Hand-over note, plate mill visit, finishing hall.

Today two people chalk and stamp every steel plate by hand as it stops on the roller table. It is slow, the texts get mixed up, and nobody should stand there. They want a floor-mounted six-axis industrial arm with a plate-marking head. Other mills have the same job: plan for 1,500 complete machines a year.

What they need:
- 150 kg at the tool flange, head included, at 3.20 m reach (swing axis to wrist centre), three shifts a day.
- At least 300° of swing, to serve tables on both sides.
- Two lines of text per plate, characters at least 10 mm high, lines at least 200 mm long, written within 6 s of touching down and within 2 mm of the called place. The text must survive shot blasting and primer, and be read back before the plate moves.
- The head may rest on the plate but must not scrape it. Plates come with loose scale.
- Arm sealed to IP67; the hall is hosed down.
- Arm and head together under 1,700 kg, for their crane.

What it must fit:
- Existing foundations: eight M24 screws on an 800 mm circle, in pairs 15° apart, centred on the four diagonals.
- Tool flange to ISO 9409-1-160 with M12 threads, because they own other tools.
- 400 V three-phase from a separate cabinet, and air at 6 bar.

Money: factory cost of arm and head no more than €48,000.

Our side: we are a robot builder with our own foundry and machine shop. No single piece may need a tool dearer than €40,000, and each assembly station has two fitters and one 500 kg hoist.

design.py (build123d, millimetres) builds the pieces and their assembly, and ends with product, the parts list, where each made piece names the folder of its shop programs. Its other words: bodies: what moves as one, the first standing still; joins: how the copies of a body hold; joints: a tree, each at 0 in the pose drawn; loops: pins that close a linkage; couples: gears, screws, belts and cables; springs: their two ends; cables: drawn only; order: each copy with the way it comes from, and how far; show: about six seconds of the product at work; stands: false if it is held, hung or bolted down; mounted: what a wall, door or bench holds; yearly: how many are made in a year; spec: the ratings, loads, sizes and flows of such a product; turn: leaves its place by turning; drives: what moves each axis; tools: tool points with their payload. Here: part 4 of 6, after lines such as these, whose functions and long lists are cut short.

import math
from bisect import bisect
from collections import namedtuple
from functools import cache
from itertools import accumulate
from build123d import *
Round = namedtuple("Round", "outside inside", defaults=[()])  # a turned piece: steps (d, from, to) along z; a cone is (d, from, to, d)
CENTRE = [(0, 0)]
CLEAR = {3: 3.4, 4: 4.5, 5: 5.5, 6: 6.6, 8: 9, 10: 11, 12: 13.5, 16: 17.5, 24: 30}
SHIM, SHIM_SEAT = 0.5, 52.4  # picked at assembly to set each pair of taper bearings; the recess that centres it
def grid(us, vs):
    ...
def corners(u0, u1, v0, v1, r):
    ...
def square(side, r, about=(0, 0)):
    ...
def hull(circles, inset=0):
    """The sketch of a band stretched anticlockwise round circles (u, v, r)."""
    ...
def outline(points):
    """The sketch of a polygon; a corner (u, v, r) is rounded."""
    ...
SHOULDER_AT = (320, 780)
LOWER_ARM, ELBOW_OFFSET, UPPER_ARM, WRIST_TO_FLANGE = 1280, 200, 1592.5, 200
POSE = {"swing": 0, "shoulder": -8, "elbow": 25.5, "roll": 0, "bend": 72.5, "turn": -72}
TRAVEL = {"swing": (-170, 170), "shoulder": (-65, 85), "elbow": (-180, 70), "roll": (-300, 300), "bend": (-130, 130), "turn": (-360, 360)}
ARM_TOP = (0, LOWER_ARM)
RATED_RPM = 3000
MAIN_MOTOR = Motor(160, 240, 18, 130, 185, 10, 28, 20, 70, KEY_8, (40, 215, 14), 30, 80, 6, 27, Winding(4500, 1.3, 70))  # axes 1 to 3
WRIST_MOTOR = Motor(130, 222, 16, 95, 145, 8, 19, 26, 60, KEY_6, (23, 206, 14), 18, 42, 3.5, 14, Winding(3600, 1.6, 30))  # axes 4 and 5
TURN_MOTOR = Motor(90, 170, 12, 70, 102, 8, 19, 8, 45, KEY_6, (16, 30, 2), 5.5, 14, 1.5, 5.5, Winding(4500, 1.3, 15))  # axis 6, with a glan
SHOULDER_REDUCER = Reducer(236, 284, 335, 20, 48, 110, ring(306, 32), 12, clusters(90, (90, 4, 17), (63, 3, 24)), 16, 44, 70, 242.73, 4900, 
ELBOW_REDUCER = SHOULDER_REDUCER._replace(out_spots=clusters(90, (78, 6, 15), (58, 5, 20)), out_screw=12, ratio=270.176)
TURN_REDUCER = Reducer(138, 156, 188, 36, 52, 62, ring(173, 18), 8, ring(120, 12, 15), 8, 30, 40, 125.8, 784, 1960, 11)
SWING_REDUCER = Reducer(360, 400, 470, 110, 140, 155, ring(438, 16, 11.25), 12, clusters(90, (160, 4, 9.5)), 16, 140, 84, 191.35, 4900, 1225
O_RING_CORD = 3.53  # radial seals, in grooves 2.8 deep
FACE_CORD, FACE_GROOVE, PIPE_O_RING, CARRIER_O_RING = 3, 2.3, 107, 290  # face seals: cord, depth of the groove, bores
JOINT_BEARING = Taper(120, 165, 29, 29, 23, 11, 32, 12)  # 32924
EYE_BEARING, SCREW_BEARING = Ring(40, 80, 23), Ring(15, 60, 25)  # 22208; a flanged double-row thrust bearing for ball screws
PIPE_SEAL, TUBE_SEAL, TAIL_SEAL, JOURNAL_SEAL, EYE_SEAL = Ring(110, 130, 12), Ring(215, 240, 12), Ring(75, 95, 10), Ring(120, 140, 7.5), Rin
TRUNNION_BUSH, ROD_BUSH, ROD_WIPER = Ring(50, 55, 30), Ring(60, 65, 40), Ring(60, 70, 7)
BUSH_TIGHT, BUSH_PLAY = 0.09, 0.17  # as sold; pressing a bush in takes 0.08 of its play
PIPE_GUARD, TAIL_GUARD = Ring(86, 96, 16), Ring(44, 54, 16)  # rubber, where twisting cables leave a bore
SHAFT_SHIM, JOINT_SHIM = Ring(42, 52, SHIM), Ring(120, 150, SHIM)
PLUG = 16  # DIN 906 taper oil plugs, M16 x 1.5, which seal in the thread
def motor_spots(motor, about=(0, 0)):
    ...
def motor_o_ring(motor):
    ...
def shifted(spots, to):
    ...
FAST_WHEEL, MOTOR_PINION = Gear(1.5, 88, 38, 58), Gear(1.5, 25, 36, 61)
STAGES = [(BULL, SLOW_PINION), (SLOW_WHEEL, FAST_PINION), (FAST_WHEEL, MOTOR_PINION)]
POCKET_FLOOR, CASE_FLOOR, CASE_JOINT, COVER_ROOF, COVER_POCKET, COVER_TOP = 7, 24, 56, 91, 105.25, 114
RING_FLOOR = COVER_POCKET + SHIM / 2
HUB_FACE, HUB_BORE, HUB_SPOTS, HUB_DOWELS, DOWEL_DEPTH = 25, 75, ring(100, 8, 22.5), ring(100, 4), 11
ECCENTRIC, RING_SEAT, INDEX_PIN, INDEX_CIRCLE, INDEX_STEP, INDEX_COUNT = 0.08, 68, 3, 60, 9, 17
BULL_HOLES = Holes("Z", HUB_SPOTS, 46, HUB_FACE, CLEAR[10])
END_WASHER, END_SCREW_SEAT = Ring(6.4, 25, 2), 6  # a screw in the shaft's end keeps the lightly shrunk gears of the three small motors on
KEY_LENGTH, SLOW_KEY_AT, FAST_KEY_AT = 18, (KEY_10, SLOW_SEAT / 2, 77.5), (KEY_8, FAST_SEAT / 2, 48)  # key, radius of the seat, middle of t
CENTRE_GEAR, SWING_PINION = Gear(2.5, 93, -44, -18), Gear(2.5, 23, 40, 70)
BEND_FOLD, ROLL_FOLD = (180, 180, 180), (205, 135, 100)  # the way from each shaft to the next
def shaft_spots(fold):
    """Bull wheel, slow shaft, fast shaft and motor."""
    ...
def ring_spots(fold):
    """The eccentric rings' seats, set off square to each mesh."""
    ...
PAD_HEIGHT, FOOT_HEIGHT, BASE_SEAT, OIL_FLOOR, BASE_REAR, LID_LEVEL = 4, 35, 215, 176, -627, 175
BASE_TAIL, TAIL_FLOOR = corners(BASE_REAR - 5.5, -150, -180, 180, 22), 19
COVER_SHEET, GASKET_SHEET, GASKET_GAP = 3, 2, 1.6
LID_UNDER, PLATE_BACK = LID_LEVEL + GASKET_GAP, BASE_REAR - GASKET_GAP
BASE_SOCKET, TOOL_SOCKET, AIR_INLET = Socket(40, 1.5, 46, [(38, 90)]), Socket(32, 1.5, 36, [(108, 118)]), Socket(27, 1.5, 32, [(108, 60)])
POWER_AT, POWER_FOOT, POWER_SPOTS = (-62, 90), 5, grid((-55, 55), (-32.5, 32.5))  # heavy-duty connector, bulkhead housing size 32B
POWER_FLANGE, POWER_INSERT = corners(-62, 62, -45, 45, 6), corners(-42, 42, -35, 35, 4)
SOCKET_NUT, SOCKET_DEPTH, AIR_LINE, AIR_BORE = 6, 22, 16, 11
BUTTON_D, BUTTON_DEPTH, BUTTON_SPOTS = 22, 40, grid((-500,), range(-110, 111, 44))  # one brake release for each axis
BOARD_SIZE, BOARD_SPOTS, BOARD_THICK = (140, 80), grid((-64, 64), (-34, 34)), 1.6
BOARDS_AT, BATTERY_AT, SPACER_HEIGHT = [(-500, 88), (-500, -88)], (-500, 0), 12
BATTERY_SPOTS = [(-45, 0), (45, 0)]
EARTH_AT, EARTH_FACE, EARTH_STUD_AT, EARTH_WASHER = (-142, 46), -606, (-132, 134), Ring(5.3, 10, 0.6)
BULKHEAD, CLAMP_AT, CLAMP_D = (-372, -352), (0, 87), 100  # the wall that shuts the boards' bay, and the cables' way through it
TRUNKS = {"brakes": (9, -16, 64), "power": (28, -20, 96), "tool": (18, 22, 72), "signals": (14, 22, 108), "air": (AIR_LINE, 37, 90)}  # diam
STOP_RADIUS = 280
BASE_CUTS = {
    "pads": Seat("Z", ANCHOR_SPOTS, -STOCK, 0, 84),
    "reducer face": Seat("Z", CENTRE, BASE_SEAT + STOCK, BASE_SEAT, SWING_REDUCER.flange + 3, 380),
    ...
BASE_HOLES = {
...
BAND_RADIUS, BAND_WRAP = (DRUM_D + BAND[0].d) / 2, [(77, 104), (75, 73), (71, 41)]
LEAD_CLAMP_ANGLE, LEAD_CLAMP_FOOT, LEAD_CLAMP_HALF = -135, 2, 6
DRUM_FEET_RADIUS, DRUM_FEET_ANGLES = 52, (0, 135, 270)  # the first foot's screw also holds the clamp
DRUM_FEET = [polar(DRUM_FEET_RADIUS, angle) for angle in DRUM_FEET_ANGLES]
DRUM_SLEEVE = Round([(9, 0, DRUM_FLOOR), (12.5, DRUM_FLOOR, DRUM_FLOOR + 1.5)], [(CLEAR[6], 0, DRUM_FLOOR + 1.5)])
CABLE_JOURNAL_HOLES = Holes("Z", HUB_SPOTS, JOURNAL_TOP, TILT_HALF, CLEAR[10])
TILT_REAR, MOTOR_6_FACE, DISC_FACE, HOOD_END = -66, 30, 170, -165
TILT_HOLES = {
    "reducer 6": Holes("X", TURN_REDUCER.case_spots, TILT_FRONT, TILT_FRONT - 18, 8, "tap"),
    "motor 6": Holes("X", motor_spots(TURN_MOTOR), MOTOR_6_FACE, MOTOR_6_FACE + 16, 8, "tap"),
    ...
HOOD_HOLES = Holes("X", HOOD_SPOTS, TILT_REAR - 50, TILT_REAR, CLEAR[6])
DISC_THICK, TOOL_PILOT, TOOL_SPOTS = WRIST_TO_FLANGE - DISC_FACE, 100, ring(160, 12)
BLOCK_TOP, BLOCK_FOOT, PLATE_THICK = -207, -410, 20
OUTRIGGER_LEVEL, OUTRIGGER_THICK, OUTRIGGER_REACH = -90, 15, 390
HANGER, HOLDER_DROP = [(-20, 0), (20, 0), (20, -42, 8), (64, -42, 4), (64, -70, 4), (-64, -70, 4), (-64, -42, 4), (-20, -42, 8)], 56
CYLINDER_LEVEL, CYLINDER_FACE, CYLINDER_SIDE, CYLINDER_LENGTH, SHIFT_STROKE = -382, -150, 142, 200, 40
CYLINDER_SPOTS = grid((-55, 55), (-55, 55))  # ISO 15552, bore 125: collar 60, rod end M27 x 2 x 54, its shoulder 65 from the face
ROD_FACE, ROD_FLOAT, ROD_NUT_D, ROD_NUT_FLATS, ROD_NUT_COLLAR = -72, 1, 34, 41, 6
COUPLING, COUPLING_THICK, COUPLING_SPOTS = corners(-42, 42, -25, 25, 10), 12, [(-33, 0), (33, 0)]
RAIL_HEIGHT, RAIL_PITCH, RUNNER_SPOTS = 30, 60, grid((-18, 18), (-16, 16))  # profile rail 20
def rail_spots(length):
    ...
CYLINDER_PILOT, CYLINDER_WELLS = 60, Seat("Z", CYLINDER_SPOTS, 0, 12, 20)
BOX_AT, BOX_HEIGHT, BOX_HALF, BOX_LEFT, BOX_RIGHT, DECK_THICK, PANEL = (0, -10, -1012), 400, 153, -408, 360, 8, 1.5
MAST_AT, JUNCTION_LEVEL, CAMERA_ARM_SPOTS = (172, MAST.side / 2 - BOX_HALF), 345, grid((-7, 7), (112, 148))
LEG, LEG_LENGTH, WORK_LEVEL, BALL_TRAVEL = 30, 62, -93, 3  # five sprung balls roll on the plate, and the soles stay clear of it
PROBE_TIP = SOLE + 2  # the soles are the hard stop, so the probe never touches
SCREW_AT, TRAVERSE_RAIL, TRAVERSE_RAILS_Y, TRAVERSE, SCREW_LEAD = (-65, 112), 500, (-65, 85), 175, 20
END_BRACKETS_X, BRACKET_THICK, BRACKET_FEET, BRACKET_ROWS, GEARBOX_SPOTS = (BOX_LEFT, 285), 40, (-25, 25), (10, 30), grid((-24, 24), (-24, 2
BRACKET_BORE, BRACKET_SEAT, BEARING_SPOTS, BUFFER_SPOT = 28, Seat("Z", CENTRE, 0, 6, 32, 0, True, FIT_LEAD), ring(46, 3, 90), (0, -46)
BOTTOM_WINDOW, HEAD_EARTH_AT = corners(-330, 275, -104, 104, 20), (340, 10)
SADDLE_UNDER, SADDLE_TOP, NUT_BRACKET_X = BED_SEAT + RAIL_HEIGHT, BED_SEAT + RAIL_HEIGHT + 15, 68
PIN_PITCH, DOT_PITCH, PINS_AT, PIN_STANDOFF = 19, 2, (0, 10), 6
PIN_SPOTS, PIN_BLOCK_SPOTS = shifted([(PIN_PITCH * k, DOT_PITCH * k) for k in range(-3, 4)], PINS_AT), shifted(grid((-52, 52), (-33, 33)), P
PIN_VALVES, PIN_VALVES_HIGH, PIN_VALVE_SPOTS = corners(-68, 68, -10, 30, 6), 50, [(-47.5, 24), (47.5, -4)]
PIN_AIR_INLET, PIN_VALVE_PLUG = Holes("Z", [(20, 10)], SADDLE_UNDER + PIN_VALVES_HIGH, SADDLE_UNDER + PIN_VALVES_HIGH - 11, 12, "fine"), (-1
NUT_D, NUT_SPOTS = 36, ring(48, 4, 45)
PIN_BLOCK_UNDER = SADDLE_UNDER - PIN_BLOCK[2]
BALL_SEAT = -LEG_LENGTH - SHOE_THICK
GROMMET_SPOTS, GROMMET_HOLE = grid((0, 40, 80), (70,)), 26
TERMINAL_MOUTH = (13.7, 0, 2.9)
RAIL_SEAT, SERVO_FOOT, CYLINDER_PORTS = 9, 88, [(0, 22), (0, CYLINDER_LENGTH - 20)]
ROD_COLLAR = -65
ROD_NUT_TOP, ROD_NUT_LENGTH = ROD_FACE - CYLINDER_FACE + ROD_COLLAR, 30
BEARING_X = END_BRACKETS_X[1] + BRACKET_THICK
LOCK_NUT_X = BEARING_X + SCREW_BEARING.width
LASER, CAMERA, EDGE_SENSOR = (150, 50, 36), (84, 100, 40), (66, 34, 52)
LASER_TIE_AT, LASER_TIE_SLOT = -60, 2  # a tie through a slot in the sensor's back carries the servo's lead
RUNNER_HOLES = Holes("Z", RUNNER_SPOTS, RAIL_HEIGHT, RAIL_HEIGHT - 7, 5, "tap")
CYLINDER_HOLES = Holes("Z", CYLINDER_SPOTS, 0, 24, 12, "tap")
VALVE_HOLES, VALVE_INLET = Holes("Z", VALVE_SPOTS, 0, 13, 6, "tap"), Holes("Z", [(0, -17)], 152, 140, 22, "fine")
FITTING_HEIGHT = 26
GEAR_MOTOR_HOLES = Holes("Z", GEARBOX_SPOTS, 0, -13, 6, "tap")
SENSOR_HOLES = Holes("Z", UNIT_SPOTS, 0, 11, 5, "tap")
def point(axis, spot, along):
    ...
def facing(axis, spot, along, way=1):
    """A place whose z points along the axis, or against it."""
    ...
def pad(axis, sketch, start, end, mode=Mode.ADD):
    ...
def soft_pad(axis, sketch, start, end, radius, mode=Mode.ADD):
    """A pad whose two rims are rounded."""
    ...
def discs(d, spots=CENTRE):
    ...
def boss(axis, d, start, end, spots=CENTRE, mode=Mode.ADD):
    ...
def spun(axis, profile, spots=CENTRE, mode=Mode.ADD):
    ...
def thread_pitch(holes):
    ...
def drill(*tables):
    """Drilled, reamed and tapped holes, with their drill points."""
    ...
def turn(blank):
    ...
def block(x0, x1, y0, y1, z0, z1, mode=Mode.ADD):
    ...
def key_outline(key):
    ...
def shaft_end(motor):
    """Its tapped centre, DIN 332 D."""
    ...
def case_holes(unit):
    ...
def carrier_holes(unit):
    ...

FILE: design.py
def make_bush(size):
    with BuildPart() as bush:
        turn(Round([(size.outer + BUSH_TIGHT, 0, size.width)], [(size.bore + BUSH_PLAY, 0, size.width)]))
    return bush.part


def hexagon(across_flats):
    with BuildSketch() as shape:
        RegularPolygon(across_flats / 2, 6, major_radius=False)
    return shape.sketch


@cache
def make_screw(standard):
    kind, size = standard.split(" M")
    d, length = map(int, size.split("x"))
    with BuildPart() as screw:
        spun("Z", [(0, -length), (d - 1.2, -length), (d, 0.6 - length), (d, 0), (0, 0)])
        if kind == "ISO4762":
            head, key = {3: (5.5, 2.5), 4: (7, 3), 5: (8.5, 4), 6: (10, 5), 8: (13, 6), 10: (16, 8), 12: (18, 10), 16: (24, 14)}[d]
            spun("Z", [(0, 0), (head, 0), (head, 0.9 * d), (0.88 * head, d), (0, d)])
            pad("Z", hexagon(key), 0.45 * d, d, Mode.SUBTRACT)
        elif kind == "ISO7380":
            head, key = {4: (7.6, 2.5), 5: (9.5, 3), 6: (10.5, 4)}[d]
            spun("Z", [(0, 0), (head, 0), (head, 0.08 * d), (0.9 * head, 0.22 * d), (0.78 * d, 0.55 * d), (0, 0.55 * d)])
            pad("Z", hexagon(key), 0.22 * d, 0.55 * d, Mode.SUBTRACT)
    return screw.part


def make_dowel(d, length):
    with BuildPart() as dowel:
        turn(Round([(d, 0, length)]))
    return dowel.part


def make_spring_pin(d, length):
    with BuildPart() as pin:
        spun("Z", [(0.62 * d, 0), (d - 1, 0), (d, 2), (d, length - 2), (d - 1, length), (0.62 * d, length)])
        block(0, d, -0.5, 0.5, 0, length, Mode.SUBTRACT)
    return pin.part


def make_key(size):
    with BuildPart() as key:
        extrude(key_outline(size), size.height)
    return key.part


def make_oil_plug():
    with BuildPart() as plug:
        turn(Round([(PLUG, -10, 0)]))
        pad("Z", hexagon(8), -5, 0, Mode.SUBTRACT)
    return plug.part


def make_grease_nipple():
    with BuildPart() as nipple:
        spun("Z", [(0, -5.5), (4.8, -5.5), (6, -4.9), (6, 3), (4.9, 4.4), (4.9, 5.8), (6.5, 6.8), (6.5, 7.9), (3.2, 10.5), (2, 10.5), (2, 10), (0, 10)])
        extrude(Rot(0, 0, 30) * hexagon(7), 3)
        with Locations((0, 0, 9.6)):
            Sphere(0.9)
        boss("Z", 2.5, -5.5, 3, mode=Mode.SUBTRACT)
    return nipple.part


def make_shim(size):
    with BuildPart() as shim_ring:
        extrude(discs(size.outer - 0.2), size.width)
        extrude(discs(size.bore + 0.2), size.width, mode=Mode.SUBTRACT)
    return shim_ring.part


def make_washer(size):
    with BuildPart() as washer:
        extrude(discs(size.outer), size.width)
        extrude(discs(size.bore), size.width, mode=Mode.SUBTRACT)
    return washer.part


def make_damper_sleeve():
    with BuildPart() as sleeve:
        turn(DAMPER_SLEEVE)
    return sleeve.part


def make_drum_sleeve():
    with BuildPart() as sleeve:
        turn(DRUM_SLEEVE)
    return sleeve.part


def make_earth_terminal():
    with BuildPart() as terminal:
        extrude(discs(9.5), 1)
        block(0, 8.1, -2.4, 2.4, 0, 1)
        boss("X", 5.6, 7.5, TERMINAL_MOUTH[0], [TERMINAL_MOUTH[1:]])
        boss("X", 3.6, 7.5, TERMINAL_MOUTH[0], [TERMINAL_MOUTH[1:]], Mode.SUBTRACT)
        boss("Z", 5.3, 0, 1, mode=Mode.SUBTRACT)
    return terminal.part


def make_earth_stud():
    with BuildPart() as stud:
        turn(Round([(6.5, 0, 1, 6.3), (5, 1, 12)]))
    return stud.part


def make_trunk_clamp():
    rear, front = BULKHEAD
    free = CLAMP_D + 7  # the bore squeezes the rubber onto the cables
    with BuildPart() as clamp:
        spun("X", [(0, rear - 6), (free + 6, rear - 6), (free + 6, rear), (free, rear), (free, front + 2), (CLAMP_D - 4, front + 10), (0, front + 10)], [CLAMP_AT])
        for d, *spot in TRUNKS.values():
            boss("X", d, rear - 6, front + 10, [tuple(spot)], Mode.SUBTRACT)
    return clamp.part


def trunk_ways(start, end):
    for trunk, spot in TWIST_SPOTS.items():
        boss("Z", TRUNKS[trunk][0], start, end, [spot], Mode.SUBTRACT)


def make_pipe_clamp():
    bore, foot = PIPE_GUARD.outer, TWIST_FOOT - PIPE_CLAMP_LENGTH
    free = bore + 3  # the bore squeezes the rubber onto the cables
    with BuildPart() as clamp:
        spun("Z", [(0, foot), (free, foot), (free, TWIST_FOOT - 4), (bore - 2, TWIST_FOOT), (0, TWIST_FOOT)])
        trunk_ways(foot, TWIST_FOOT)
        boss("Z", 6, foot, TWIST_FOOT, [PIPE_DRAIN_AT], Mode.SUBTRACT)
    return clamp.part


def make_trunk_gland():
    with BuildPart() as gland:
        turn(Round([(GLAND_THREAD, TWIST_TOP, SHELF_TOP + 1)]))
        pad("Z", hexagon(GLAND_FLATS), SHELF_TOP, ARCH_FOOT)
        trunk_ways(TWIST_TOP, ARCH_FOOT)
    return gland.part


def make_gland_nut():
    with BuildPart() as nut:
        extrude(hexagon(GLAND_FLATS), GLAND_NUT)
        boss("Z", GLAND_THREAD, 0, GLAND_NUT, mode=Mode.SUBTRACT)
    return nut.part


def make_release_button():
    with BuildPart() as button:
        spun("Z", [(0, -BUTTON_DEPTH), (19, -BUTTON_DEPTH), (19, -14), (BUTTON_D, -14), (BUTTON_D, 0), (30, 0), (29, 10, 1), (23, 10, 1), (23, 2), (18, 2), (18, 6, 2), (0, 6)])
    return button.part


def make_trunnion_cap():
    with BuildPart() as cap:
        spun("Z", [(25, -2), (27.4, -2), (28.6, -1), (28.6, 0), (66, 0), (64, 1.5), (0, 2.5), (0, 0), (25, 0)])
    return cap.part


def make_cable_tie(bundle):
    x, y, r = bundle[0]
    with BuildPart() as tie:
        extrude(hull(bundle, -1.3), 4.8)
        block(x - 4, x + 4, y - r - 6, y, -1.5, 6.3)
        pad("Z", hull(bundle), -2, 7, Mode.SUBTRACT)
    return tie.part


def make_buffer():
    with BuildPart() as buffer:
        spun("Z", [(0, -8), (8, -8), (8, 0), (32, 0), (30, 8, 3), (0, 8)])
    return buffer.part


def make_grommet():
    with BuildPart() as grommet:
        turn(Round([(28, -3, 0), (GROMMET_HOLE, 0, PANEL), (34, PANEL, 6)], [(CONDUIT_D, -3, 6)]))
    return grommet.part


def make_guard(size):
    bore, outer, long = size
    with BuildPart() as guard:
        spun("Z", [(bore, -long), (outer - 2, -long), (outer + 0.6, 3 - long), (outer + 0.6, 0), (outer + 12, 0), (outer + 12, 5, 2), (bore, 5, 4)])
    return guard.part


def make_socket(size):
    d = size.thread
    with BuildPart() as socket:
        turn(Round([(d, -SOCKET_DEPTH, 0), (d + 14, 0, 5), (d + 6, 5, 34)], [(d - 2, 14, 34)]))
        block(d / 2 - 3, d / 2, -2, 2, 14, 32)
    return socket.part


def make_power_socket():
    with BuildPart() as socket:
        extrude(hull(POWER_FLANGE), POWER_FOOT)
        pad("Z", hull(POWER_INSERT), -SOCKET_DEPTH, 0)
        pad("Z", hull(POWER_INSERT, -5), POWER_FOOT, 33)
        for x in (-30, 30):  # locking levers
            pad("Y", hull([(x, 15, 6), (1.3 * x, 34, 4)]), -43, 43)
        pad("Z", hull(POWER_INSERT, -1), 14, 33, Mode.SUBTRACT)
        pad("Z", hull(POWER_INSERT, -5), 33, 40, Mode.SUBTRACT)
        block(38, 44, 12, 18, 14, 30)  # coding key
        boss("Z", CLEAR[5], 0, POWER_FOOT, POWER_SPOTS, Mode.SUBTRACT)
    return socket.part


def make_air_inlet():
    with BuildPart() as inlet:
        boss("Z", AIR_INLET.thread, -SOCKET_DEPTH, 0)
        extrude(hexagon(AIR_INLET.nut), 18)
        spun("Z", [(0, -SOCKET_DEPTH), (AIR_BORE, -SOCKET_DEPTH), (AIR_BORE, 4), (21, 4), (21, 18), (0, 18)], mode=Mode.SUBTRACT)  # ISO 228 G1/2
    return inlet.part


def make_nut(d, across_flats, height):
    with BuildPart() as nut:
        extrude(hexagon(across_flats), height)
        extrude(discs(d), height, mode=Mode.SUBTRACT)
    return nut.part


def make_spacer():
    with BuildPart() as spacer:
        extrude(hexagon(5.5), SPACER_HEIGHT)
        boss("Z", 3, -6, 0)
        boss("Z", 3, SPACER_HEIGHT - 7, SPACER_HEIGHT, mode=Mode.SUBTRACT)
    return spacer.part


def make_battery():
    with BuildPart() as battery:
        extrude(hull(corners(-52, 52, -20, 20, 5)), 3)
        soft_pad("Z", hull(corners(-36, 36, -19, 19, 6)), 1, 38, 4)
        boss("Z", CLEAR[4], 0, 3, BATTERY_SPOTS, Mode.SUBTRACT)
    return battery.part


def port_place(junction, name):
    (sign, axis), spot, d = junction.ports[name]
    way = int(sign + "1")
    return facing(axis, spot, junction.size[2] if axis == "Z" else way * junction.size["XY".index(axis)] / 2, way)


def make_junction(junction):
    long, wide, high = junction.size
    with BuildPart() as box:
        extrude(hull(corners(-long / 2, long / 2, -wide / 2, wide / 2, 4)), high)
        for name, (face, spot, d) in junction.ports.items():
            with BuildSketch(Plane(port_place(junction, name))):
                Circle(d / 2 + 5)
                Circle(d / 2 + 2.5, mode=Mode.SUBTRACT)
                with Locations((d / 2 + 2.5, 0)):
                    Rectangle(3, 3)  # the socket's key
            extrude(amount=PORT_LENGTH)
        boss("Z", CLEAR[junction.screw], 0, high, junction.spots, Mode.SUBTRACT)
        boss("Z", 2 * junction.screw + 1, JUNCTION_FOOT, high, junction.spots, Mode.SUBTRACT)
    return box.part


def make_lead_coupler():
    rise = COUPLER_LEVEL - COUPLER_FOOT
    with BuildPart() as coupler:
        pad("Y", hull(corners(2, 53, -6, 30, 5)), 0, 4)
        block(5, 28, 0, rise, -4, 4)
        spun("X", [(0, -COUPLER_LENGTH / 2), (18, -COUPLER_LENGTH / 2), (26, -40), (26, 30), (30, 30), (30, 44), (18, COUPLER_LENGTH / 2), (0, COUPLER_LENGTH / 2)], [(rise, 0)])
        boss("Y", CLEAR[5], 0, 4, COUPLER_SPOTS, Mode.SUBTRACT)
    return coupler.part


def make_lead_clamp():
    eye, foot = [(BAND_RADIUS, lead.level - JOURNAL_TOP, lead.d / 2) for lead in BAND], DRUM_SLEEVE.inside[0][2]
    with BuildPart() as clamp:
        pad("Z", hull(corners(DRUM_FEET_RADIUS - 7, BAND_RADIUS, -LEAD_CLAMP_HALF, LEAD_CLAMP_HALF, 2)), foot, foot + LEAD_CLAMP_FOOT)  # the end of the drum's wall keeps it from turning
        pad("Y", hull(eye, -1.5), -LEAD_CLAMP_HALF, LEAD_CLAMP_HALF)
        pad("Y", hull(eye), -LEAD_CLAMP_HALF, LEAD_CLAMP_HALF, Mode.SUBTRACT)
        boss("Z", CLEAR[6], foot, foot + LEAD_CLAMP_FOOT, DRUM_FEET[:1], Mode.SUBTRACT)
    return clamp.part


def make_hose_holder():
    with BuildPart() as holder:
        extrude(hull(corners(-20, 20, -64, 64, 6)), 8)
        boss("Z", 36, 8, HOLDER_REACH - 40)
        soft_pad("X", hull(square(88, 10, (0, HOLDER_REACH))), -24, 24, 3)
        spun("X", [(0, -24), (HOSE_D + 10, -24), (HOSE_D + 2, -8), (HOSE_D + 2, 8), (HOSE_D + 10, 24), (0, 24)], [(0, HOLDER_REACH)], Mode.SUBTRACT)
        boss("Z", CLEAR[8], 0, 8, HOLDER_SPOTS, Mode.SUBTRACT)
    return holder.part


def make_rail(length):
    with BuildPart() as rail:
        half = [(10, 0), (10, 6), (7.3, 8.5), (7.3, 11), (10, 13.5), (10, 17.5)]
        pad("X", outline(half + [(-y, z) for y, z in half[::-1]]), -length / 2, length / 2)
        spun("Z", [(0, 0), (6, 0), (6, RAIL_SEAT), (9.5, RAIL_SEAT), (9.5, 18), (0, 18)], rail_spots(length), Mode.SUBTRACT)
    return rail.part


def make_runner():
    with BuildPart() as runner:
        half = [(22, RAIL_HEIGHT), (22, 4.6), (10.05, 4.6), (10.05, 6.05), (7.35, 8.55), (7.35, 10.95), (10.05, 13.45), (10.05, 17.55)]
        pad("X", outline(half + [(-y, z) for y, z in half[::-1]]), -38.5, 38.5)
        drill(RUNNER_HOLES)
    return runner.part


def make_cylinder_barrel():
    with BuildPart() as barrel:
        pad("Z", hull(square(CYLINDER_SIDE - 10, 22)), 0, CYLINDER_LENGTH)
        boss("Z", 32, 0, CYLINDER_LENGTH, CYLINDER_SPOTS)
        for start in (0, CYLINDER_LENGTH - 40):
            pad("Z", hull(square(CYLINDER_SIDE - 4, 20)), start, start + 40)
        for quarter, y in grid(range(4), (-24, 24)):  # grooves for the piston's switches
            pad("Z", Rot(0, 0, 90 * quarter) * hull(square(6, 1, (CYLINDER_SIDE / 2 - 6, y))), 40, CYLINDER_LENGTH - 40, Mode.SUBTRACT)
        boss("Z", CYLINDER_PILOT - 0.1, -45, 0)
        boss("Y", 16, 60, CYLINDER_SIDE / 2 + 24, CYLINDER_PORTS)
        for port_at in CYLINDER_PORTS:  # flow controls
            pad("Y", Pos(*port_at) * hexagon(22), 60, CYLINDER_SIDE / 2 + 10)
        spun("Z", [(104, CYLINDER_LENGTH), (108, CYLINDER_LENGTH - 6), (122, CYLINDER_LENGTH - 6), (122, CYLINDER_LENGTH)], mode=Mode.SUBTRACT)
        boss("Z", 125, 55, 95 + SHIFT_STROKE, mode=Mode.SUBTRACT)
        boss("Z", 32.08, -45, 55, mode=Mode.SUBTRACT)
        boss("Z", 17, CYLINDER_LENGTH - 20, CYLINDER_LENGTH, CYLINDER_SPOTS, Mode.SUBTRACT)
        drill(CYLINDER_HOLES)
    return barrel.part


def make_cylinder_rod():
    with BuildPart() as rod:
        turn(Round([(27, ROD_COLLAR - 54, ROD_COLLAR), (32, ROD_COLLAR, 55 + SHIFT_STROKE), (124.9, 55 + SHIFT_STROKE, 95 + SHIFT_STROKE)]))
    return rod.part


def make_coupling_flange():
    with BuildPart() as flange:
        extrude(hull(COUPLING), COUPLING_THICK)
        extrude(hexagon(ROD_NUT_FLATS + 2 * ROD_FLOAT), ROD_NUT_COLLAR + 0.1, mode=Mode.SUBTRACT)
        boss("Z", ROD_NUT_D + 2 * ROD_FLOAT, 0, COUPLING_THICK, mode=Mode.SUBTRACT)
        boss("Z", CLEAR[8], 0, COUPLING_THICK, COUPLING_SPOTS, Mode.SUBTRACT)
    return flange.part


def make_coupling_nut():
    with BuildPart() as nut:
        extrude(hexagon(ROD_NUT_FLATS), ROD_NUT_COLLAR)
        boss("Z", ROD_NUT_D, ROD_NUT_TOP - ROD_NUT_LENGTH, ROD_NUT_TOP)
        boss("Z", 27, ROD_NUT_TOP - ROD_NUT_LENGTH, ROD_NUT_TOP, mode=Mode.SUBTRACT)
    return nut.part


def make_valve_terminal():
    with BuildPart() as terminal:
        block(-17, 17, -55, 55, 0, VALVE_INLET.mouth)
        for k in range(4):
            soft_pad("X", hull(corners(-52, 30, 84 + 17 * k, 98 + 17 * k, 3)), -44, -15, 2)
        drill(VALVE_HOLES, VALVE_INLET)
    return terminal.part


def make_gear_motor_case():
    with BuildPart() as case:
        pad("Z", outline([(-41, 45), (-41, -25), (-22, -42), (22, -42), (41, -25), (41, 45)]), -84, 0)
        boss("Y", 70, 45, 68, [(0, -44)])
        pad("Y", hull(square(80, 8, (0, -44))), 68, SERVO_FOOT)
        boss("Z", BRACKET_SEAT.d - 0.05, 0, 4)
        boss("Z", 25.06, -60, 4, mode=Mode.SUBTRACT)
        boss("Z", 60, -54, -40, mode=Mode.SUBTRACT)
        pad("Z", hexagon(10), -84, -79, Mode.SUBTRACT)
        drill(GEAR_MOTOR_HOLES)
    return case.part


def make_gear_motor_servo():
    with BuildPart() as servo:
        pad("Y", hull(square(80, 12, (0, -44))), SERVO_FOOT, SERVO_FOOT + 120)
        soft_pad("Y", hull(square(76, 16, (0, -44))), SERVO_FOOT + 110, SERVO_FOOT + 150, 5)
        block(-58, -36, SERVO_FOOT + 100, SERVO_FOOT + 135, -58, -30)
    return servo.part


def make_gear_motor_output():
    with BuildPart() as output:
        turn(Round([(25, -59, -53.9), (58, -53.9, -40.1), (25, -40.1, 10)], [(SCREW_BEARING.bore, -30, 10)]))
        block(0, 9.8, -2.5, 2.5, -30, 10, Mode.SUBTRACT)
    return output.part


def make_ball_screw():
    left = END_BRACKETS_X[0]
    with BuildPart() as screw:
        turn(Round([(SCREW_BEARING.bore, left - 28, left + 10), (20, left + 10, BEARING_X), (SCREW_BEARING.bore, BEARING_X, LOCK_NUT_X + 8)]))
        block(0, 9.5, -2.5, 2.5, left - 24, left + 4)
    return screw.part


def make_ball_nut():
    with BuildPart() as nut:
        turn(Round([(NUT_D - 0.04, -24, PLATE_THICK), (60, PLATE_THICK, PLATE_THICK + 10)], [(20.1, -24, PLATE_THICK + 10)]))
        boss("Z", CLEAR[5], PLATE_THICK, PLATE_THICK + 10, NUT_SPOTS, Mode.SUBTRACT)
    return nut.part


def make_pin_cartridge():
    tip = PIN_BLOCK_UNDER - WORK_LEVEL - PIN_STANDOFF
    with BuildPart() as cartridge:
        spun("Z", [(0, -44), (12, -44), (12, 0), (11, 0), (11, 14), (4, 17), (4, tip - 3), (0, tip)])
        extrude(Rot(0, 0, 30) * hexagon(13), 8)
    return cartridge.part


def make_pin_valves():
    top = SADDLE_UNDER + PIN_VALVES_HIGH
    with BuildPart() as valves:
        pad("Z", hull(PIN_VALVES), SADDLE_UNDER, top)
        boss("Z", 12, top, top + PORT_LENGTH, [PIN_VALVE_PLUG])
        boss("Z", 5, SADDLE_UNDER, SADDLE_UNDER + 10, PIN_SPOTS, Mode.SUBTRACT)
        boss("Z", CLEAR[5], SADDLE_UNDER, top, PIN_VALVE_SPOTS, Mode.SUBTRACT)
        drill(PIN_AIR_INLET)
    return valves.part


def make_ball_foot():
    with BuildPart() as unit:
        spun("Z", [(0, -28), (6.8, -28), (8, -27.4), (8, 0), (18, 0), (18, 14), (14, 15.5), (0, 15.5)])
        extrude(hexagon(19), 10)
        with Locations((0, 0, BALL_SEAT - WORK_LEVEL - 6)):
            Sphere(6)
    return unit.part


def make_air_fitting(d, grip):
    with BuildPart() as fitting:
        boss("Z", d, -grip, FITTING_HEIGHT)
        extrude(hexagon(d + 2), 20)
        boss("Z", d / 2, -grip, FITTING_HEIGHT, mode=Mode.SUBTRACT)
    return fitting.part


def make_sensor(long, wide, high):
    with BuildPart() as sensor:
        extrude(hull(corners(-long / 2, long / 2, -wide / 2, wide / 2, 6)), high)
        chamfer(sensor.faces().sort_by(Axis.Z)[-1].edges(), 3)
        drill(SENSOR_HOLES)
    return sensor.part


def make_laser_sensor():
    with BuildPart() as sensor:
        add(make_sensor(*LASER))
        block(LASER_TIE_AT - 5.4, LASER_TIE_AT + 0.6, -LASER[1] / 2, LASER[1] / 2, 0, LASER_TIE_SLOT, Mode.SUBTRACT)
    return sensor.part


def make_edge_sensor():
    with BuildPart() as sensor:
        add(make_sensor(*EDGE_SENSOR))
        boss("Z", 14, 0, 2, mode=Mode.SUBTRACT)  # its lens
    return sensor.part


def make_probe():
    tip = -LEG_LENGTH - PROBE_TIP
    with BuildPart() as probe:
        spun("Z", [(0, -14), (8, -14), (8, 0), (24, 0), (24, 16), (18, 19), (18, tip, 2), (0, tip)])
    return probe.part


# ================================================================== where everything sits
GROUND = Location()
SWING = Rot(0, 0, POSE["swing"])
SHOULDER = SWING * Pos(SHOULDER_AT[0], 0, SHOULDER_AT[1]) * Rot(0, POSE["shoulder"], 0)
ELBOW = SHOULDER * Pos(0, 0, LOWER_ARM) * Rot(0, POSE["elbow"], 0)
HOUSING = ELBOW * Pos(0, 0, ELBOW_OFFSET)
ROLL = HOUSING * Rot(POSE["roll"], 0, 0)
WRIST = ROLL * Pos(UPPER_ARM, 0, 0)
TILT = WRIST * Rot(0, POSE["bend"], 0)
FLANGE = TILT * Pos(WRIST_TO_FLANGE, 0, 0) * Rot(0, -90, 0)
HEAD = FLANGE * Rot(0, 0, -POSE["turn"])
BOX = HEAD * Pos(*BOX_AT)
DRUM = TILT * facing("Y", (0, 0), JOURNAL_TOP) * Rot(0, 0, LEAD_CLAMP_ANGLE)
TRUNNION = point("Y", TRUNNION_AT, BALANCER_Y)


def eye_reach(shoulder):
    """From the trunnions to the eye."""
    return (Pos(SHOULDER_AT[0], 0, SHOULDER_AT[1]) * Rot(0, shoulder, 0) * Pos(point("Y", EAR_AT, BALANCER_Y))).position - TRUNNION


EYE_REACH = eye_reach(POSE["shoulder"])
BALANCER_STROKE = eye_reach(TRAVEL["shoulder"][1]).length - EYE_REACH.length
BALANCER = SWING * Pos(TRUNNION) * Rot(0, -math.degrees(math.atan2(EYE_REACH.Z, EYE_REACH.X)), 0)
CAN_AXIS = BALANCER * facing("X", (0, 0), 0)
EYE_AXIS = BALANCER * facing("Y", (EYE_REACH.length, 0), 0, -1)
ROD_AXIS = CAN_AXIS * Pos(0, 0, EYE_REACH.length - EYE_NECK - ROD_LENGTH - ROD_REAR)
REDUCER_1 = facing("Z", (0, 0), FRAME_SEAT, -1)
REDUCER_2, REDUCER_3 = SWING * facing("Y", SHOULDER_AT, ARM_FACE), ELBOW * facing("Y", (0, 0), ELBOW_FACE)
REDUCER_6 = TILT * facing("X", (0, 0), DISC_FACE, -1)
TRAINS = {4: (HOUSING * facing("X", (0, 0), ROLL_CASE, -1) * Rot(0, 0, 180), ROLL_FOLD, "housing"), 5: (WRIST * facing("Y", (0, 0), BEND_CASE, -1), BEND_FOLD, "upper arm")}


def in_mesh(spin, wheel, pinion, way):
    """How far a pinion is turned so that its gap takes the wheel's tooth."""
    return way + 180 - (180 - (way - spin) * wheel.teeth) / pinion.teeth


def shafts(axis):
    frame, fold, _ = TRAINS[axis]
    spins = accumulate(zip(STAGES, fold), lambda spin, stage: in_mesh(spin, *stage[0], stage[1]), initial={4: -POSE["roll"], 5: -POSE["bend"]}[axis])
    return [frame * Pos(*spot) * Rot(0, 0, spin) for spot, spin in zip(shaft_spots(fold), spins)]


MOTORS = {1: ("frame", SWING * facing("Z", MOTOR_1_AT, MOTOR_1_FACE, -1)), 2: ("frame", SWING * facing("Y", SHOULDER_AT, MOTOR_FACE, -1)),
          3: ("housing", ELBOW * facing("Y", (0, 0), MOTOR_FACE, -1)), **{n: (body, frame * Pos(*shaft_spots(fold)[3])) for n, (frame, fold, body) in TRAINS.items()},
          6: ("tilt housing", TILT * facing("X", (0, 0), MOTOR_6_FACE))}
SOCKET_SIDE = {1: 180, 2: 180, 3: 0, 4: 90, 5: 0, 6: 0}
ROTORS = {**{n: place for n, (body, place) in MOTORS.items()}, 1: MOTORS[1][1] * Rot(0, 0, in_mesh(0, CENTRE_GEAR, SWING_PINION, -90)), 4: shafts(4)[3], 5: shafts(5)[3]}
COUNTERSHAFTS = [(f"{speed} shaft {n}", TRAINS[n][2], shafts(n)[k]) for n in TRAINS for k, speed in ((1, "slow"), (2, "fast"))]
SHAFT_ENDS, RING_ENDS = [[Pos(0, 0, POCKET_FLOOR), Pos(0, 0, top) * Rot(180, 0, 0)] for top in (COVER_POCKET, RING_FLOOR)]
ECCENTRICS = [(case, frame * Pos(*spot) * Rot(0, 0, way - 90) * end) for frame, fold, case in TRAINS.values() for spot, way in zip(ring_spots(fold), fold) for end in RING_ENDS]
JOINT_BEARINGS = [("housing", "upper arm", TRAINS[4][0] * Pos(0, 0, HUB_FACE - SHIM - JOINT_BEARING.width)), *[("upper arm", "tilt housing", WRIST * facing("Y", (0, 0), side * BEARING_FLOOR, side)) for side in (-1, 1)]]
SCREW_AXIS = BOX * facing("X", SCREW_AT, 0)
CYLINDER_AXIS = HEAD * facing("Y", (0, CYLINDER_LEVEL), CYLINDER_FACE, -1)
HANGER_PLACE = FLANGE * facing("X", (0, OUTRIGGER_LEVEL), -OUTRIGGER_REACH)
HOLDERS = [("housing", HOUSING * Pos(*HOUSING_HOLDER_AT, HOUSING_TOP)), ("flange", FLANGE * Pos(-OUTRIGGER_REACH, 0, OUTRIGGER_LEVEL - HOLDER_DROP) * Rot(0, -90, 0))]
SPLITTERS = [("frame", SWING * Pos(*FRAME_SPLITTER_AT, DECK)), ("housing", HOUSING * Pos(*HOUSING_SPLITTER_AT, HOUSING_TOP))]
EARTH_STUD = facing("X", EARTH_STUD_AT, PLATE_BACK)

EARTHS = [("base", facing("X", EARTH_AT, EARTH_FACE, -1) * Rot(0, 0, -90)), ("box", BOX * Pos(*HEAD_EARTH_AT, DECK_THICK) * Rot(0, 0, 90)), ("base", EARTH_STUD * Pos(0, 0, 1) * Rot(0, 0, -90))]
DAMPERS = [("frame", SWING * Pos(*FRONT_STOP_AT, FRONT_STOP_FACE) * Rot(0, 0, 90)), ("frame", SWING * facing("X", REAR_STOP_AT, REAR_STOP_FACE, -1) * Rot(0, 0, 90)), ("lower arm", SHOULDER * facing("X", DAMPER_AT, DAMPER_FACE)),
           *[("lower arm", SHOULDER * facing("X", ELBOW_STOP_AT, face, way)) for face, way in zip(ELBOW_STOP_FACES, (-1, 1))]]
LID_TOP, PLATE_FRONT = LID_UNDER + COVER_SHEET, PLATE_BACK - COVER_SHEET
MAST_FACE = BOX * facing("Y", (MAST_AT[0], BOX_HEIGHT), -BOX_HALF, -1)
FRONT_FACE = BOX * facing("Y", (0, 0), -BOX_HALF, -1)
POST_TURNS = {(-1, -1): 0, (0, -1): 0, (1, -1): 90, (1, 1): 180, (0, 1): 180, (-1, 1): 270}


def on(body, frame, places=(GROUND,)):
    return [(body, frame * place) for place in places]


def heads(holes, grip=0):
    """Where screws bear: at the mouths of these holes, or grip in front of them."""
    way = math.copysign(1, holes.mouth - holes.end)
    return [facing(holes.axis, spot, holes.mouth + way * grip, way) for spot in holes.spots]


def above(spots, z, way=1):
    return [facing("Z", spot, z, way) for spot in spots]


# ================================================================== the pieces: what each is, and the body and place of each copy
# The arm's screws are class 12.9 and the head's 8.8. All but the earth screws have threadlocker, and the faces of the two gear covers, the wrist's
# other covers and the gear journal have flange sealant; neither is listed as a piece or join
IRON, ALLOY, PLATE_ALLOY, MILD, STAINLESS = "ductile iron", "aluminium A356", "aluminium 6061-T6", "mild steel S235", "stainless steel 304"
STRUCTURAL, TOUGH, GEAR_STEEL = "structural steel S355", "alloy steel 42CrMo4", "case-hardening steel 16MnCr5"
WHITE, GREEN, BLACK = "#d6d7cf paint", "#3f9a5c paint", "black plastic"
PIECES, PLACES = {}, {}


def made(name, material, finish, *places):
    PIECES[name] = {"folder": name.lower().replace(" ", "_"), "material": material, "finish": finish}
    PLACES[name] = [copy for group in places for copy in group]


def bought(name, sold_as, *places, **facts):
    PIECES[name] = {"bought": sold_as, **facts}
    PLACES[name] = [copy for group in places for copy in group]


def tapped(holes):
    return [{"male": False, "d": holes.d, "pitch": thread_pitch(holes), "from": point(holes.axis, s, holes.mouth), "to": point(holes.axis, s, holes.end)} for s in holes.spots]


def thread(d, pitch, start, end, male=True):
    return [{"male": male, "d": d, "pitch": pitch, "from": [0, 0, start], "to": [0, 0, end]}]


def face_ring(name, bore, places):
    bought(f"{name} O-ring", f"ORING {bore}x{FACE_CORD}", places, material="rubber NBR", finish="black rubber")


def shim(name, size, *places):
    bought(name, "shim ring {} x {} x {}, steel, DIN 988".format(*size), *places, material="steel", finish="steel", grams=round((size.outer ** 2 - size.bore ** 2) / 325))


def servo(name, motor, axes):
    sold_as = (f"AC servo motor 400 V, {motor.kw} kW at {RATED_RPM} rpm, {motor.winding.rpm} rpm at most, {motor.stall} N m at {motor.stall / motor.winding.per_amp:.0f} A standing, "
               f"flange {motor.side}, with {motor.winding.plug} A connector, shaft seal, resolver and spring-applied brake 24 V")
    cases = [(MOTORS[n][0], MOTORS[n][1] * Rot(0, 0, SOCKET_SIDE[n])) for n in axes]
    bought(f"{name} stator", sold_as, cases, material="aluminium", finish=WHITE, grams=motor.kg * 640)
    bought(f"{name} rotor", sold_as, [(f"rotor {n}", ROTORS[n]) for n in axes], material="steel", finish="ground steel", grams=motor.kg * 240, threads=tapped(shaft_end(motor)))
    bought(f"{name} brake", sold_as, cases, material="steel", finish="blackened steel", grams=motor.kg * 100)
    bought(f"{name} resolver", sold_as, cases, material="steel", finish="copper", grams=motor.kg * 20)
    face_ring(name, motor_o_ring(motor), [(body, place * Pos(0, 0, -FACE_GROOVE / 2)) for body, place in cases])


def reducer(name, unit, gear_grams, case, carrier, gear):
    sold_as = f"cycloidal reducer {unit.flange} mm with main bearings and input gear, {unit.ratio}:1 from the motor, {unit.rated} N m rated, {unit.peak} N m to start and stop"
    bought(f"{name} case", sold_as, [case], material="steel", finish=WHITE, grams=unit.kg * 380)
    bought(f"{name} carrier", sold_as, [carrier], material="steel", finish="ground steel", grams=unit.kg * 620 - gear_grams, threads=tapped(carrier_holes(unit)))
    bought(f"{name} input gear", sold_as, [gear], material="hardened steel", finish="ground steel", grams=gear_grams)
    bought(f"{name} O-ring", f"O-ring {unit.body - 6} x {O_RING_CORD}", [case], material="rubber NBR", finish="black rubber", grams=10)


def bearing(name, sold_as, grams, seats, outer=0.35):
    for part, side, share in (("outer ring", 0, outer), ("inner ring", 1, 1 - outer)):
        bought(f"{name} {part}", sold_as, [(seat[side], seat[2]) for seat in seats], material="bearing steel 100Cr6", finish="ground steel", grams=round(grams * share))


def seal(name, size, *places):
    bought(name, "rotary shaft seal {} x {} x {}, with dust lip".format(*size), *places, material="rubber NBR", finish="black rubber", grams=size.outer // 2)


def panel_socket(name, nut, size, sold_as, grams):
    facts = dict(material="brass", finish="nickel")
    bought(name, sold_as.format(size.thread), on("base", GROUND, [facing("X", s, PLATE_FRONT, -1) for s in size.spots]), grams=grams, threads=thread(size.thread, size.pitch, 0, -SOCKET_DEPTH), **facts)
    bought(nut, f"earthing lock nut M{size.thread} x {size.pitch}", on("base", GROUND, [facing("X", s, PLATE_BACK) for s in size.spots]), grams=grams // 13, threads=thread(size.thread, size.pitch, 0, SOCKET_NUT, False), **facts)


def spring_pin(name, d, length, places):
    bought(name, f"slotted spring pin ISO 8752 {d} x {length}, heavy duty", places, material="spring steel", finish="blackened steel", grams=round(d * d * length / 270))


# base and axis 1
made("Base", IRON, WHITE, on("base", GROUND))
made("Centre pipe", "steel C45", "blackened steel", on("base", GROUND))
face_ring("Pipe", PIPE_O_RING, on("base", Pos(0, 0, BASE_CUTS["O-ring seat"].floor + FACE_GROOVE / 2)))
bought("Pipe screw", "ISO4762 M6x16", on("base", GROUND, heads(PIPE_HOLES)))
reducer("Swing reducer", SWING_REDUCER, 13500, ("base", REDUCER_1), ("frame", SWING * REDUCER_1), ("centre gear", SWING * REDUCER_1))
bought("Swing case screw", "ISO4762 M12x50", on("base", REDUCER_1, heads(case_holes(SWING_REDUCER))))
face_ring("Carrier", CARRIER_O_RING, on("frame", SWING * Pos(0, 0, FRAME_SEAT - FACE_GROOVE / 2)))
made("Measurement board", "FR4", "green", on("base", Pos(*BOARDS_AT[0], TAIL_FLOOR + SPACER_HEIGHT)))
made("Brake board", "FR4", "green", on("base", Pos(*BOARDS_AT[1], TAIL_FLOOR + SPACER_HEIGHT)))
bought("Board spacer", "hexagon standoff M3 x 12, male and female", on("base", GROUND, heads(BASE_HOLES["boards"])), material="brass", finish="brass", grams=2,
       threads=thread(3, 0.5, 0, -6) + thread(3, 0.5, SPACER_HEIGHT, SPACER_HEIGHT - 7, False))
bought("Board screw", "ISO4762 M3x6", on("base", GROUND, heads(BASE_HOLES["boards"], SPACER_HEIGHT + BOARD_THICK)))
bought("Battery", "lithium backup battery pack 7.2 V 17 Ah, protected, in its holder", on("base", Pos(*BATTERY_AT, TAIL_FLOOR)), material="ABS", finish=BLACK, grams=230)
bought("Battery screw", "ISO4762 M4x10", on("base", GROUND, heads(BASE_HOLES["battery"], 3)))
made("Plate gasket", "rubber NBR", "black rubber", on("base", facing("X", (0, 0), BASE_REAR - (GASKET_SHEET + GASKET_GAP) / 2)))
made("Connector plate", MILD, WHITE, on("base", facing("X", (0, 0), PLATE_FRONT)))
bought("Power socket", "heavy-duty panel socket 32B, coded, IP67, 690 V: nine 70 A, six 40 A and three 16 A contacts and earth", on("base", facing("X", POWER_AT, PLATE_FRONT, -1)),
       material="aluminium", finish="grey paint", grams=680)
bought("Power socket screw", "ISO4762 M5x16", on("base", GROUND, [facing("X", s, PLATE_FRONT - POWER_FOOT, -1) for s in shifted(POWER_SPOTS, POWER_AT)]))
bought("Power socket nut", "ISO4032 M5", on("base", GROUND, [facing("X", s, PLATE_BACK) for s in shifted(POWER_SPOTS, POWER_AT)]))
panel_socket("Base socket", "Socket nut", BASE_SOCKET, "keyed circular panel socket M{}, IP67, signal insert, 60 V 8 A", 320)
panel_socket("Tool socket", "Tool socket nut", TOOL_SOCKET, "keyed circular panel socket M{}, IP67, hybrid insert with earth contact, 250 V 16 A", 220)
panel_socket("Air inlet", "Air inlet nut", AIR_INLET, "air bulkhead fitting M{}, G1/2 outside, push-in for 16 mm tube inside, 10 bar", 130)
bought("Connector plate screw", "ISO7380 M6x12", on("base", GROUND, heads(BASE_HOLES["plate"], GASKET_GAP + COVER_SHEET)))
made("Lid gasket", "rubber NBR", "black rubber", on("base", Pos(0, 0, LID_LEVEL - (GASKET_SHEET - GASKET_GAP) / 2)))
made("Base lid", MILD, WHITE, on("base", Pos(0, 0, LID_UNDER)))
bought("Release button", "push button 22 mm in a guard collar, IP67, two changeover contacts 24 V 3 A, spring return", on("base", GROUND, above(BUTTON_SPOTS, LID_TOP)),
       material="stainless steel", finish="steel", grams=45, threads=thread(BUTTON_D, 1, 0, -14))
bought("Button nut", "panel nut M22 x 1", on("base", GROUND, above(BUTTON_SPOTS, LID_UNDER, -1)), material="brass", finish="nickel", grams=6, threads=thread(BUTTON_D, 1, 0, 4, False))
bought("Lid screw", "ISO7380 M6x12", on("base", GROUND, heads(BASE_HOLES["lid"], GASKET_GAP + COVER_SHEET)))
made("Frame", IRON, WHITE, on("frame", SWING))
bought("Frame screw", "ISO4762 M16x70", on("frame", SWING, heads(FRAME_HOLES["carrier"])))
seal("Pipe seal", PIPE_SEAL, on("frame", SWING, above(CENTRE, DECK - 2, -1)))
made("Stop pin", TOUGH, "blackened steel", on("frame", SWING * Pos(STOP_RADIUS, 0, STOP_PIN_TOP)))
bought("Stop pin screw", "ISO4762 M12x70", on("frame", SWING, heads(FRAME_HOLES["stop pin"], STOP_PIN_GRIP)))
servo("Main motor", MAIN_MOTOR, (1, 2, 3))
bought("Main motor screw", "ISO4762 M10x35", *[on(*MOTORS[n], above(motor_spots(MAIN_MOTOR), -MAIN_MOTOR.flange, -1)) for n in (1, 2, 3)])
made("Swing pinion", GEAR_STEEL, "ground steel", on("rotor 1", ROTORS[1]))
# axes 2 and 3
reducer("Shoulder reducer", SHOULDER_REDUCER, 390, ("frame", REDUCER_2), ("lower arm", SHOULDER * facing("Y", (0, 0), ARM_FACE)), ("rotor 2", ROTORS[2]))
bought("Shoulder case screw", "ISO4762 M12x50", on("frame", REDUCER_2, heads(case_holes(SHOULDER_REDUCER))))
made("Lower arm", IRON, WHITE, on("lower arm", SHOULDER))
bought("Shoulder hub screw", "ISO4762 M16x50", on("lower arm", SHOULDER, heads(ARM_HOLES["shoulder"])))
reducer("Elbow reducer", ELBOW_REDUCER, 620, ("housing", REDUCER_3), ("lower arm", SHOULDER * facing("Y", ARM_TOP, ELBOW_FACE)), ("rotor 3", ROTORS[3]))
bought("Elbow case screw", "ISO4762 M12x50", on("housing", REDUCER_3, heads(case_holes(ELBOW_REDUCER))))
bought("Elbow hub screw", "ISO4762 M12x70", on("lower arm", SHOULDER, heads(ARM_HOLES["elbow"])))
made("Damper", "rubber NBR", "black rubber", DAMPERS)
bought("Damper sleeve", "flanged compression limiter for M6, 9 x 6", *[on(*place, above(DAMPER_SPOTS, 0)) for place in DAMPERS], material="steel", finish="zinc steel", grams=2)
bought("Damper screw", "ISO4762 M6x16", *[on(*place, above(DAMPER_SPOTS, DAMPER_SLEEVE.inside[0][2])) for place in DAMPERS])
bought("Buffer", "rubber stop buffer 32 x 8 with M8 stud", on("upper arm", WRIST, heads(WRIST_HOLES["buffers"])),
       on("box", SCREW_AXIS, above([BUFFER_SPOT], END_BRACKETS_X[0] + BRACKET_THICK) + above([BUFFER_SPOT], END_BRACKETS_X[1], -1)), material="rubber NR", finish="black rubber", grams=20, threads=thread(8, 1.25, 0, -8))
# balancer
made("Balancer housing", IRON, WHITE, on("balancer", BALANCER))
for name, spring in SPRINGS.items():
    made(name, "spring steel", "blackened steel", on("balancer", CAN_AXIS * Pos(0, 0, spring.seat)))
made("Piston", IRON, "blackened steel", on("rod", ROD_AXIS))
made("Piston rod", "hardened shaft steel", "chrome", on("rod", ROD_AXIS * Pos(0, 0, ROD_REAR)))
bought("Piston screw", "ISO4762 M12x50", on("rod", ROD_AXIS, heads(PISTON_HOLES)))
made("Guide sleeve", "steel C45", WHITE, on("balancer", CAN_AXIS))
bought("Sleeve screw", "ISO4762 M10x30", on("balancer", CAN_AXIS, heads(SLEEVE_HOLES)))
bought("Rod bush", "wrapped plain bearing 60 x 65 x 40, PTFE-lined, maintenance-free", on("balancer", CAN_AXIS, [Pos(0, 0, GUIDE_SLEEVE.inside[k][1]) for k in (0, 2)]), material="bronze", finish="bronze", grams=150)
bought("Rod wiper", "rod wiper {} x {} x {}, metal-cased".format(*ROD_WIPER), on("balancer", CAN_AXIS * Pos(0, 0, GUIDE_SLEEVE.inside[3][1])), material="rubber NBR", finish="black rubber", grams=20)
made("Balancer end plate", IRON, WHITE, on("balancer", CAN_AXIS, above(CENTRE, CAN_REAR, -1)))
bought("End plate screw", "ISO4762 M12x35", on("balancer", BALANCER, heads(CAN_HOLES["end plate"], END_PLATE_THICK)))
made("Balancer cap", MILD, WHITE, on("balancer", CAN_AXIS, above(CENTRE, CAN_REAR - END_PLATE_TOP, -1)))
bought("Cap screw", "ISO4762 M6x16", on("balancer", CAN_AXIS, above(CAP_SPOTS, CAN_REAR - END_PLATE_TOP - 6, -1)))
bought("Eye stud", "stud M24 x 60, class 10.9", on("rod", ROD_AXIS * Pos(0, 0, ROD_REAR + ROD_LENGTH + 25)), material="steel", finish="blackened steel", grams=190, threads=thread(24, 3, 0, -60))
made("Rod eye", IRON, WHITE, on("rod", EYE_AXIS))
bearing("Eye bearing", "spherical roller bearing 22208, 40 x 80 x 23", 530, [("rod", "lower arm", EYE_AXIS * Pos(0, 0, -EYE_BEARING.width / 2))])
bought("Grease nipple", "grease nipple M6, DIN 71412 A, straight", on("rod", EYE_AXIS, heads(NIPPLE_HOLE)), material="zinc steel", finish="zinc steel", grams=3, threads=thread(6, 1, 0, -5.5))
made("Eye cover", "steel C45", "blackened steel", on("rod", EYE_AXIS))
seal("Eye seal", EYE_SEAL, on("rod", EYE_AXIS, [facing("Z", (0, 0), side * (EYE_HALF - 1), -side) for side in (-1, 1)]))
made("Eye spacer", TOUGH, "ground steel", on("lower arm", EYE_AXIS))
made("Eye shaft", TOUGH, "zinc steel", on("lower arm", EYE_AXIS))
bought("Eye screw", "ISO4762 M16x70", on("lower arm", EYE_AXIS * Pos(0, 0, EYE_SHAFT.inside[0][2])))
bought("Trunnion bush", "wrapped plain bearing 50 x 55 x 30, PTFE-lined, maintenance-free, with two lip seals", on("frame", BALANCER, [facing("Y", (0, 0), side * CRADLE_HALF, -side) for side in (-1, 1)]), material="bronze", finish="bronze", grams=95)
made("Trunnion shaft", TOUGH, WHITE, on("balancer", BALANCER, [facing("Y", (0, 0), 0, side) for side in (-1, 1)]))
bought("Trunnion screw", "ISO4762 M16x60", on("balancer", BALANCER, [facing("Y", (0, 0), side * TRUNNION_SHAFT.inside[0][2], side) for side in (-1, 1)]))
bought("Trunnion cap", "press-in cover cap 66 for a 28 bore", on("balancer", BALANCER, [facing("Y", (0, 0), side * TRUNNION_SHAFT.inside[1][2], side) for side in (-1, 1)]), material="TPE", finish="#d6d7cf plastic", grams=7)
# axes 4 and 5
made("Arm housing", IRON, WHITE, on("housing", HOUSING))
bearing("Tube bearing", "taper roller bearing 32932, 160 x 220 x 38", 3800, [("housing", "upper arm", HOUSING * facing("X", (0, 0), FRONT_SHOULDER))])
bearing("Joint bearing", "taper roller bearing 32924, 120 x 165 x 29", 1700, JOINT_BEARINGS)
seal("Tube seal", TUBE_SEAL, on("housing", HOUSING * facing("X", (0, 0), HOUSING_FRONT - 1, -1)))
made("Arm tube", IRON, WHITE, on("upper arm", ROLL))
made("Hatch", MILD, "black paint", on("upper arm", ROLL * facing("Y", (0, 0), HATCH_FACE, -1)))
bought("Hatch screw", "ISO7380 M6x12", on("upper arm", ROLL, heads(TUBE_HOLES["hatch"], COVER_SHEET)))
made("Bull wheel", GEAR_STEEL, "ground steel", on("upper arm", shafts(4)[0]), on("tilt housing", shafts(5)[0]))
spring_pin("Wheel dowel", 10, 32, on("upper arm", ROLL, heads(TUBE_HOLES["dowels"], 1 - DOWEL_DEPTH)))
shim("Joint shim", JOINT_SHIM, on("upper arm", TRAINS[4][0] * Pos(0, 0, HUB_FACE - SHIM)), on("tilt housing", TILT * facing("Y", (0, 0), JOURNAL_END)))
shim("Shaft shim", SHAFT_SHIM, [(case, place * Pos(0, 0, COVER_POCKET)) for body, case, place in COUNTERSHAFTS])
bought("Tube wheel screw", "ISO4762 M10x35", on("upper arm", shafts(4)[0], heads(BULL_HOLES)))
for speed, group in (("Slow", COUNTERSHAFTS[::2]), ("Fast", COUNTERSHAFTS[1::2])):
    for part in ("shaft", "wheel"):
        made(f"{speed} {part}", GEAR_STEEL, "ground steel", [(body, place) for body, case, place in group])
for name, (key, radius, middle), group in (("Slow wheel key", SLOW_KEY_AT, COUNTERSHAFTS[::2]), ("Key", FAST_KEY_AT, COUNTERSHAFTS[1::2])):
    bought(name, f"parallel key DIN 6885 A {key.width} x {key.height} x {KEY_LENGTH}", [(body, place * facing("X", (0, middle), radius + key.over - key.height)) for body, case, place in group],
           material="steel C45", finish="steel", grams=key.width)
made("Eccentric ring", TOUGH, "steel", ECCENTRICS)
bought("Index pin", "ISO2338 3x8", *[on(body, frame, heads(holes["index pins"], -INDEX_PIN)) for body, frame, holes in (
    ("housing", HOUSING, HOUSING_HOLES), ("housing", HOUSING, ROLL_COVER_HOLES), ("upper arm", WRIST, WRIST_HOLES), ("upper arm", WRIST, BEND_COVER_HOLES))])
bearing("Shaft bearing", "taper roller bearing 30205, 25 x 52 x 16.25", 150, [(case, body, place * end) for body, case, place in COUNTERSHAFTS for end in SHAFT_ENDS])
servo("Wrist motor", WRIST_MOTOR, (4, 5))
bought("Wrist motor screw", "ISO4762 M8x30", *[on(*MOTORS[n], above(motor_spots(WRIST_MOTOR), -WRIST_MOTOR.flange, -1)) for n in (4, 5)])
made("Motor pinion", GEAR_STEEL, "ground steel", on("rotor 4", ROTORS[4]), on("rotor 5", ROTORS[5]))
bought("Pinion washer", "large washer {} x {} x {}, steel".format(*END_WASHER), [(body, place * Pos(0, 0, MOTOR_PINION.end)) for body, place in PLACES["Motor pinion"]], material="steel", finish="steel", grams=7)
bought("Pinion screw", "ISO4762 M6x16", [(body, place * Pos(0, 0, END_WASHER.width)) for body, place in PLACES["Pinion washer"]], on("rotor 6", ROTORS[6], heads(shaft_end(TURN_MOTOR), END_SCREW_SEAT)))
made("Roll gear cover", ALLOY, WHITE, on("housing", HOUSING))
bought("Roll cover screw", "ISO4762 M8x40", on("housing", HOUSING, heads(ROLL_COVER_HOLES["screws"])))
seal("Tail seal", TAIL_SEAL, on("housing", HOUSING * facing("X", (0, 0), ROLL_COVER_CUTS["seal bore"].floor)))
bought("Cover dowel", "ISO2338 8x20", on("housing", HOUSING, heads(HOUSING_HOLES["dowels"], -12)), on("upper arm", WRIST, heads(WRIST_HOLES["dowels"], -12)))
made("Arm extension", IRON, WHITE, on("upper arm", ROLL))
bought("Extension screw", "ISO4762 M12x50", on("upper arm", ROLL, heads(EXTENSION_HOLES["tube"], 28)))
made("Wrist body", IRON, WHITE, on("upper arm", WRIST))
bought("Wrist screw", "ISO4762 M12x50", on("upper arm", WRIST, heads(WRIST_HOLES["flange"], 28)))
made("Wrist gear cover", ALLOY, WHITE, on("upper arm", WRIST))
bought("Gear cover screw", "ISO4762 M8x35", on("upper arm", WRIST, heads(BEND_COVER_HOLES["screws"])))
made("Wrist cable cover", ALLOY, WHITE, on("upper arm", WRIST))
bought("Cable cover screw", "ISO4762 M6x25", on("upper arm", WRIST, heads(CABLE_COVER_HOLES)))
seal("Journal seal", JOURNAL_SEAL, on("upper arm", WRIST, [facing("Y", (0, 0), side * CHEEK_BOSS, side) for side in (-1, 1)]))
made("Gear journal", TOUGH, "ground steel", on("tilt housing", TILT * facing("Y", (0, 0), 0, -1)))
spring_pin("Journal dowel", 10, 70, on("tilt housing", TILT, heads(TILT_HOLES["dowels"], 1 - DOWEL_DEPTH)))
made("Cable journal", TOUGH, "ground steel", on("tilt housing", TILT * facing("Y", (0, 0), 0)))
seal("Grease seal", GREASE_SEAL, on("upper arm", WRIST * facing("Y", (0, 0), COLLAR_TOP - 1, -1)))
bought("Tilt wheel screw", "ISO4762 M10x80", on("tilt housing", TILT, heads(TILT_HOLES["gear journal, blind"]._replace(spots=HUB_SPOTS), BULL_HOLES.mouth - BEND_CASE - TILT_HALF)))
bought("Cable journal screw", "ISO4762 M10x75", on("tilt housing", TILT * facing("Y", (0, 0), 0), heads(CABLE_JOURNAL_HOLES)))

made("Lead drum", "acetal (POM)", BLACK, on("tilt housing", DRUM))
bought("Drum sleeve", f"flanged compression limiter for M6, 9 x {DRUM_FLOOR}", on("tilt housing", DRUM, above(DRUM_FEET, 0)), material="steel", finish="zinc steel", grams=4)
bought("Drum screw", "ISO4762 M6x90", on("tilt housing", DRUM, above(DRUM_FEET[1:], DRUM_SLEEVE.inside[0][2])))
bought("Lead clamp", "rubber-lined steel cable clamp for two leads, 8 and 6, with foot for an M6 screw", on("tilt housing", DRUM), material="steel", finish="zinc steel", grams=10)
bought("Lead clamp screw", "ISO4762 M6x90", on("tilt housing", DRUM, above(DRUM_FEET[:1], DRUM_SLEEVE.inside[0][2] + LEAD_CLAMP_FOOT)))
# axis 6
made("Tilt housing", IRON, WHITE, on("tilt housing", TILT))
servo("Turn motor", TURN_MOTOR, (6,))
bought("Turn motor screw", "ISO4762 M8x25", on(*MOTORS[6], above(motor_spots(TURN_MOTOR), -TURN_MOTOR.flange, -1)))
made("Motor hood", ALLOY, WHITE, on("tilt housing", TILT))
bought("Hood screw", "ISO4762 M6x60", on("tilt housing", TILT, heads(HOOD_HOLES)))
reducer("Turn reducer", TURN_REDUCER, 440, ("tilt housing", REDUCER_6), ("flange", HEAD * Pos(0, 0, DISC_THICK)), ("rotor 6", ROTORS[6]))
bought("Turn case screw", "ISO4762 M8x30", on("tilt housing", REDUCER_6, heads(case_holes(TURN_REDUCER))))
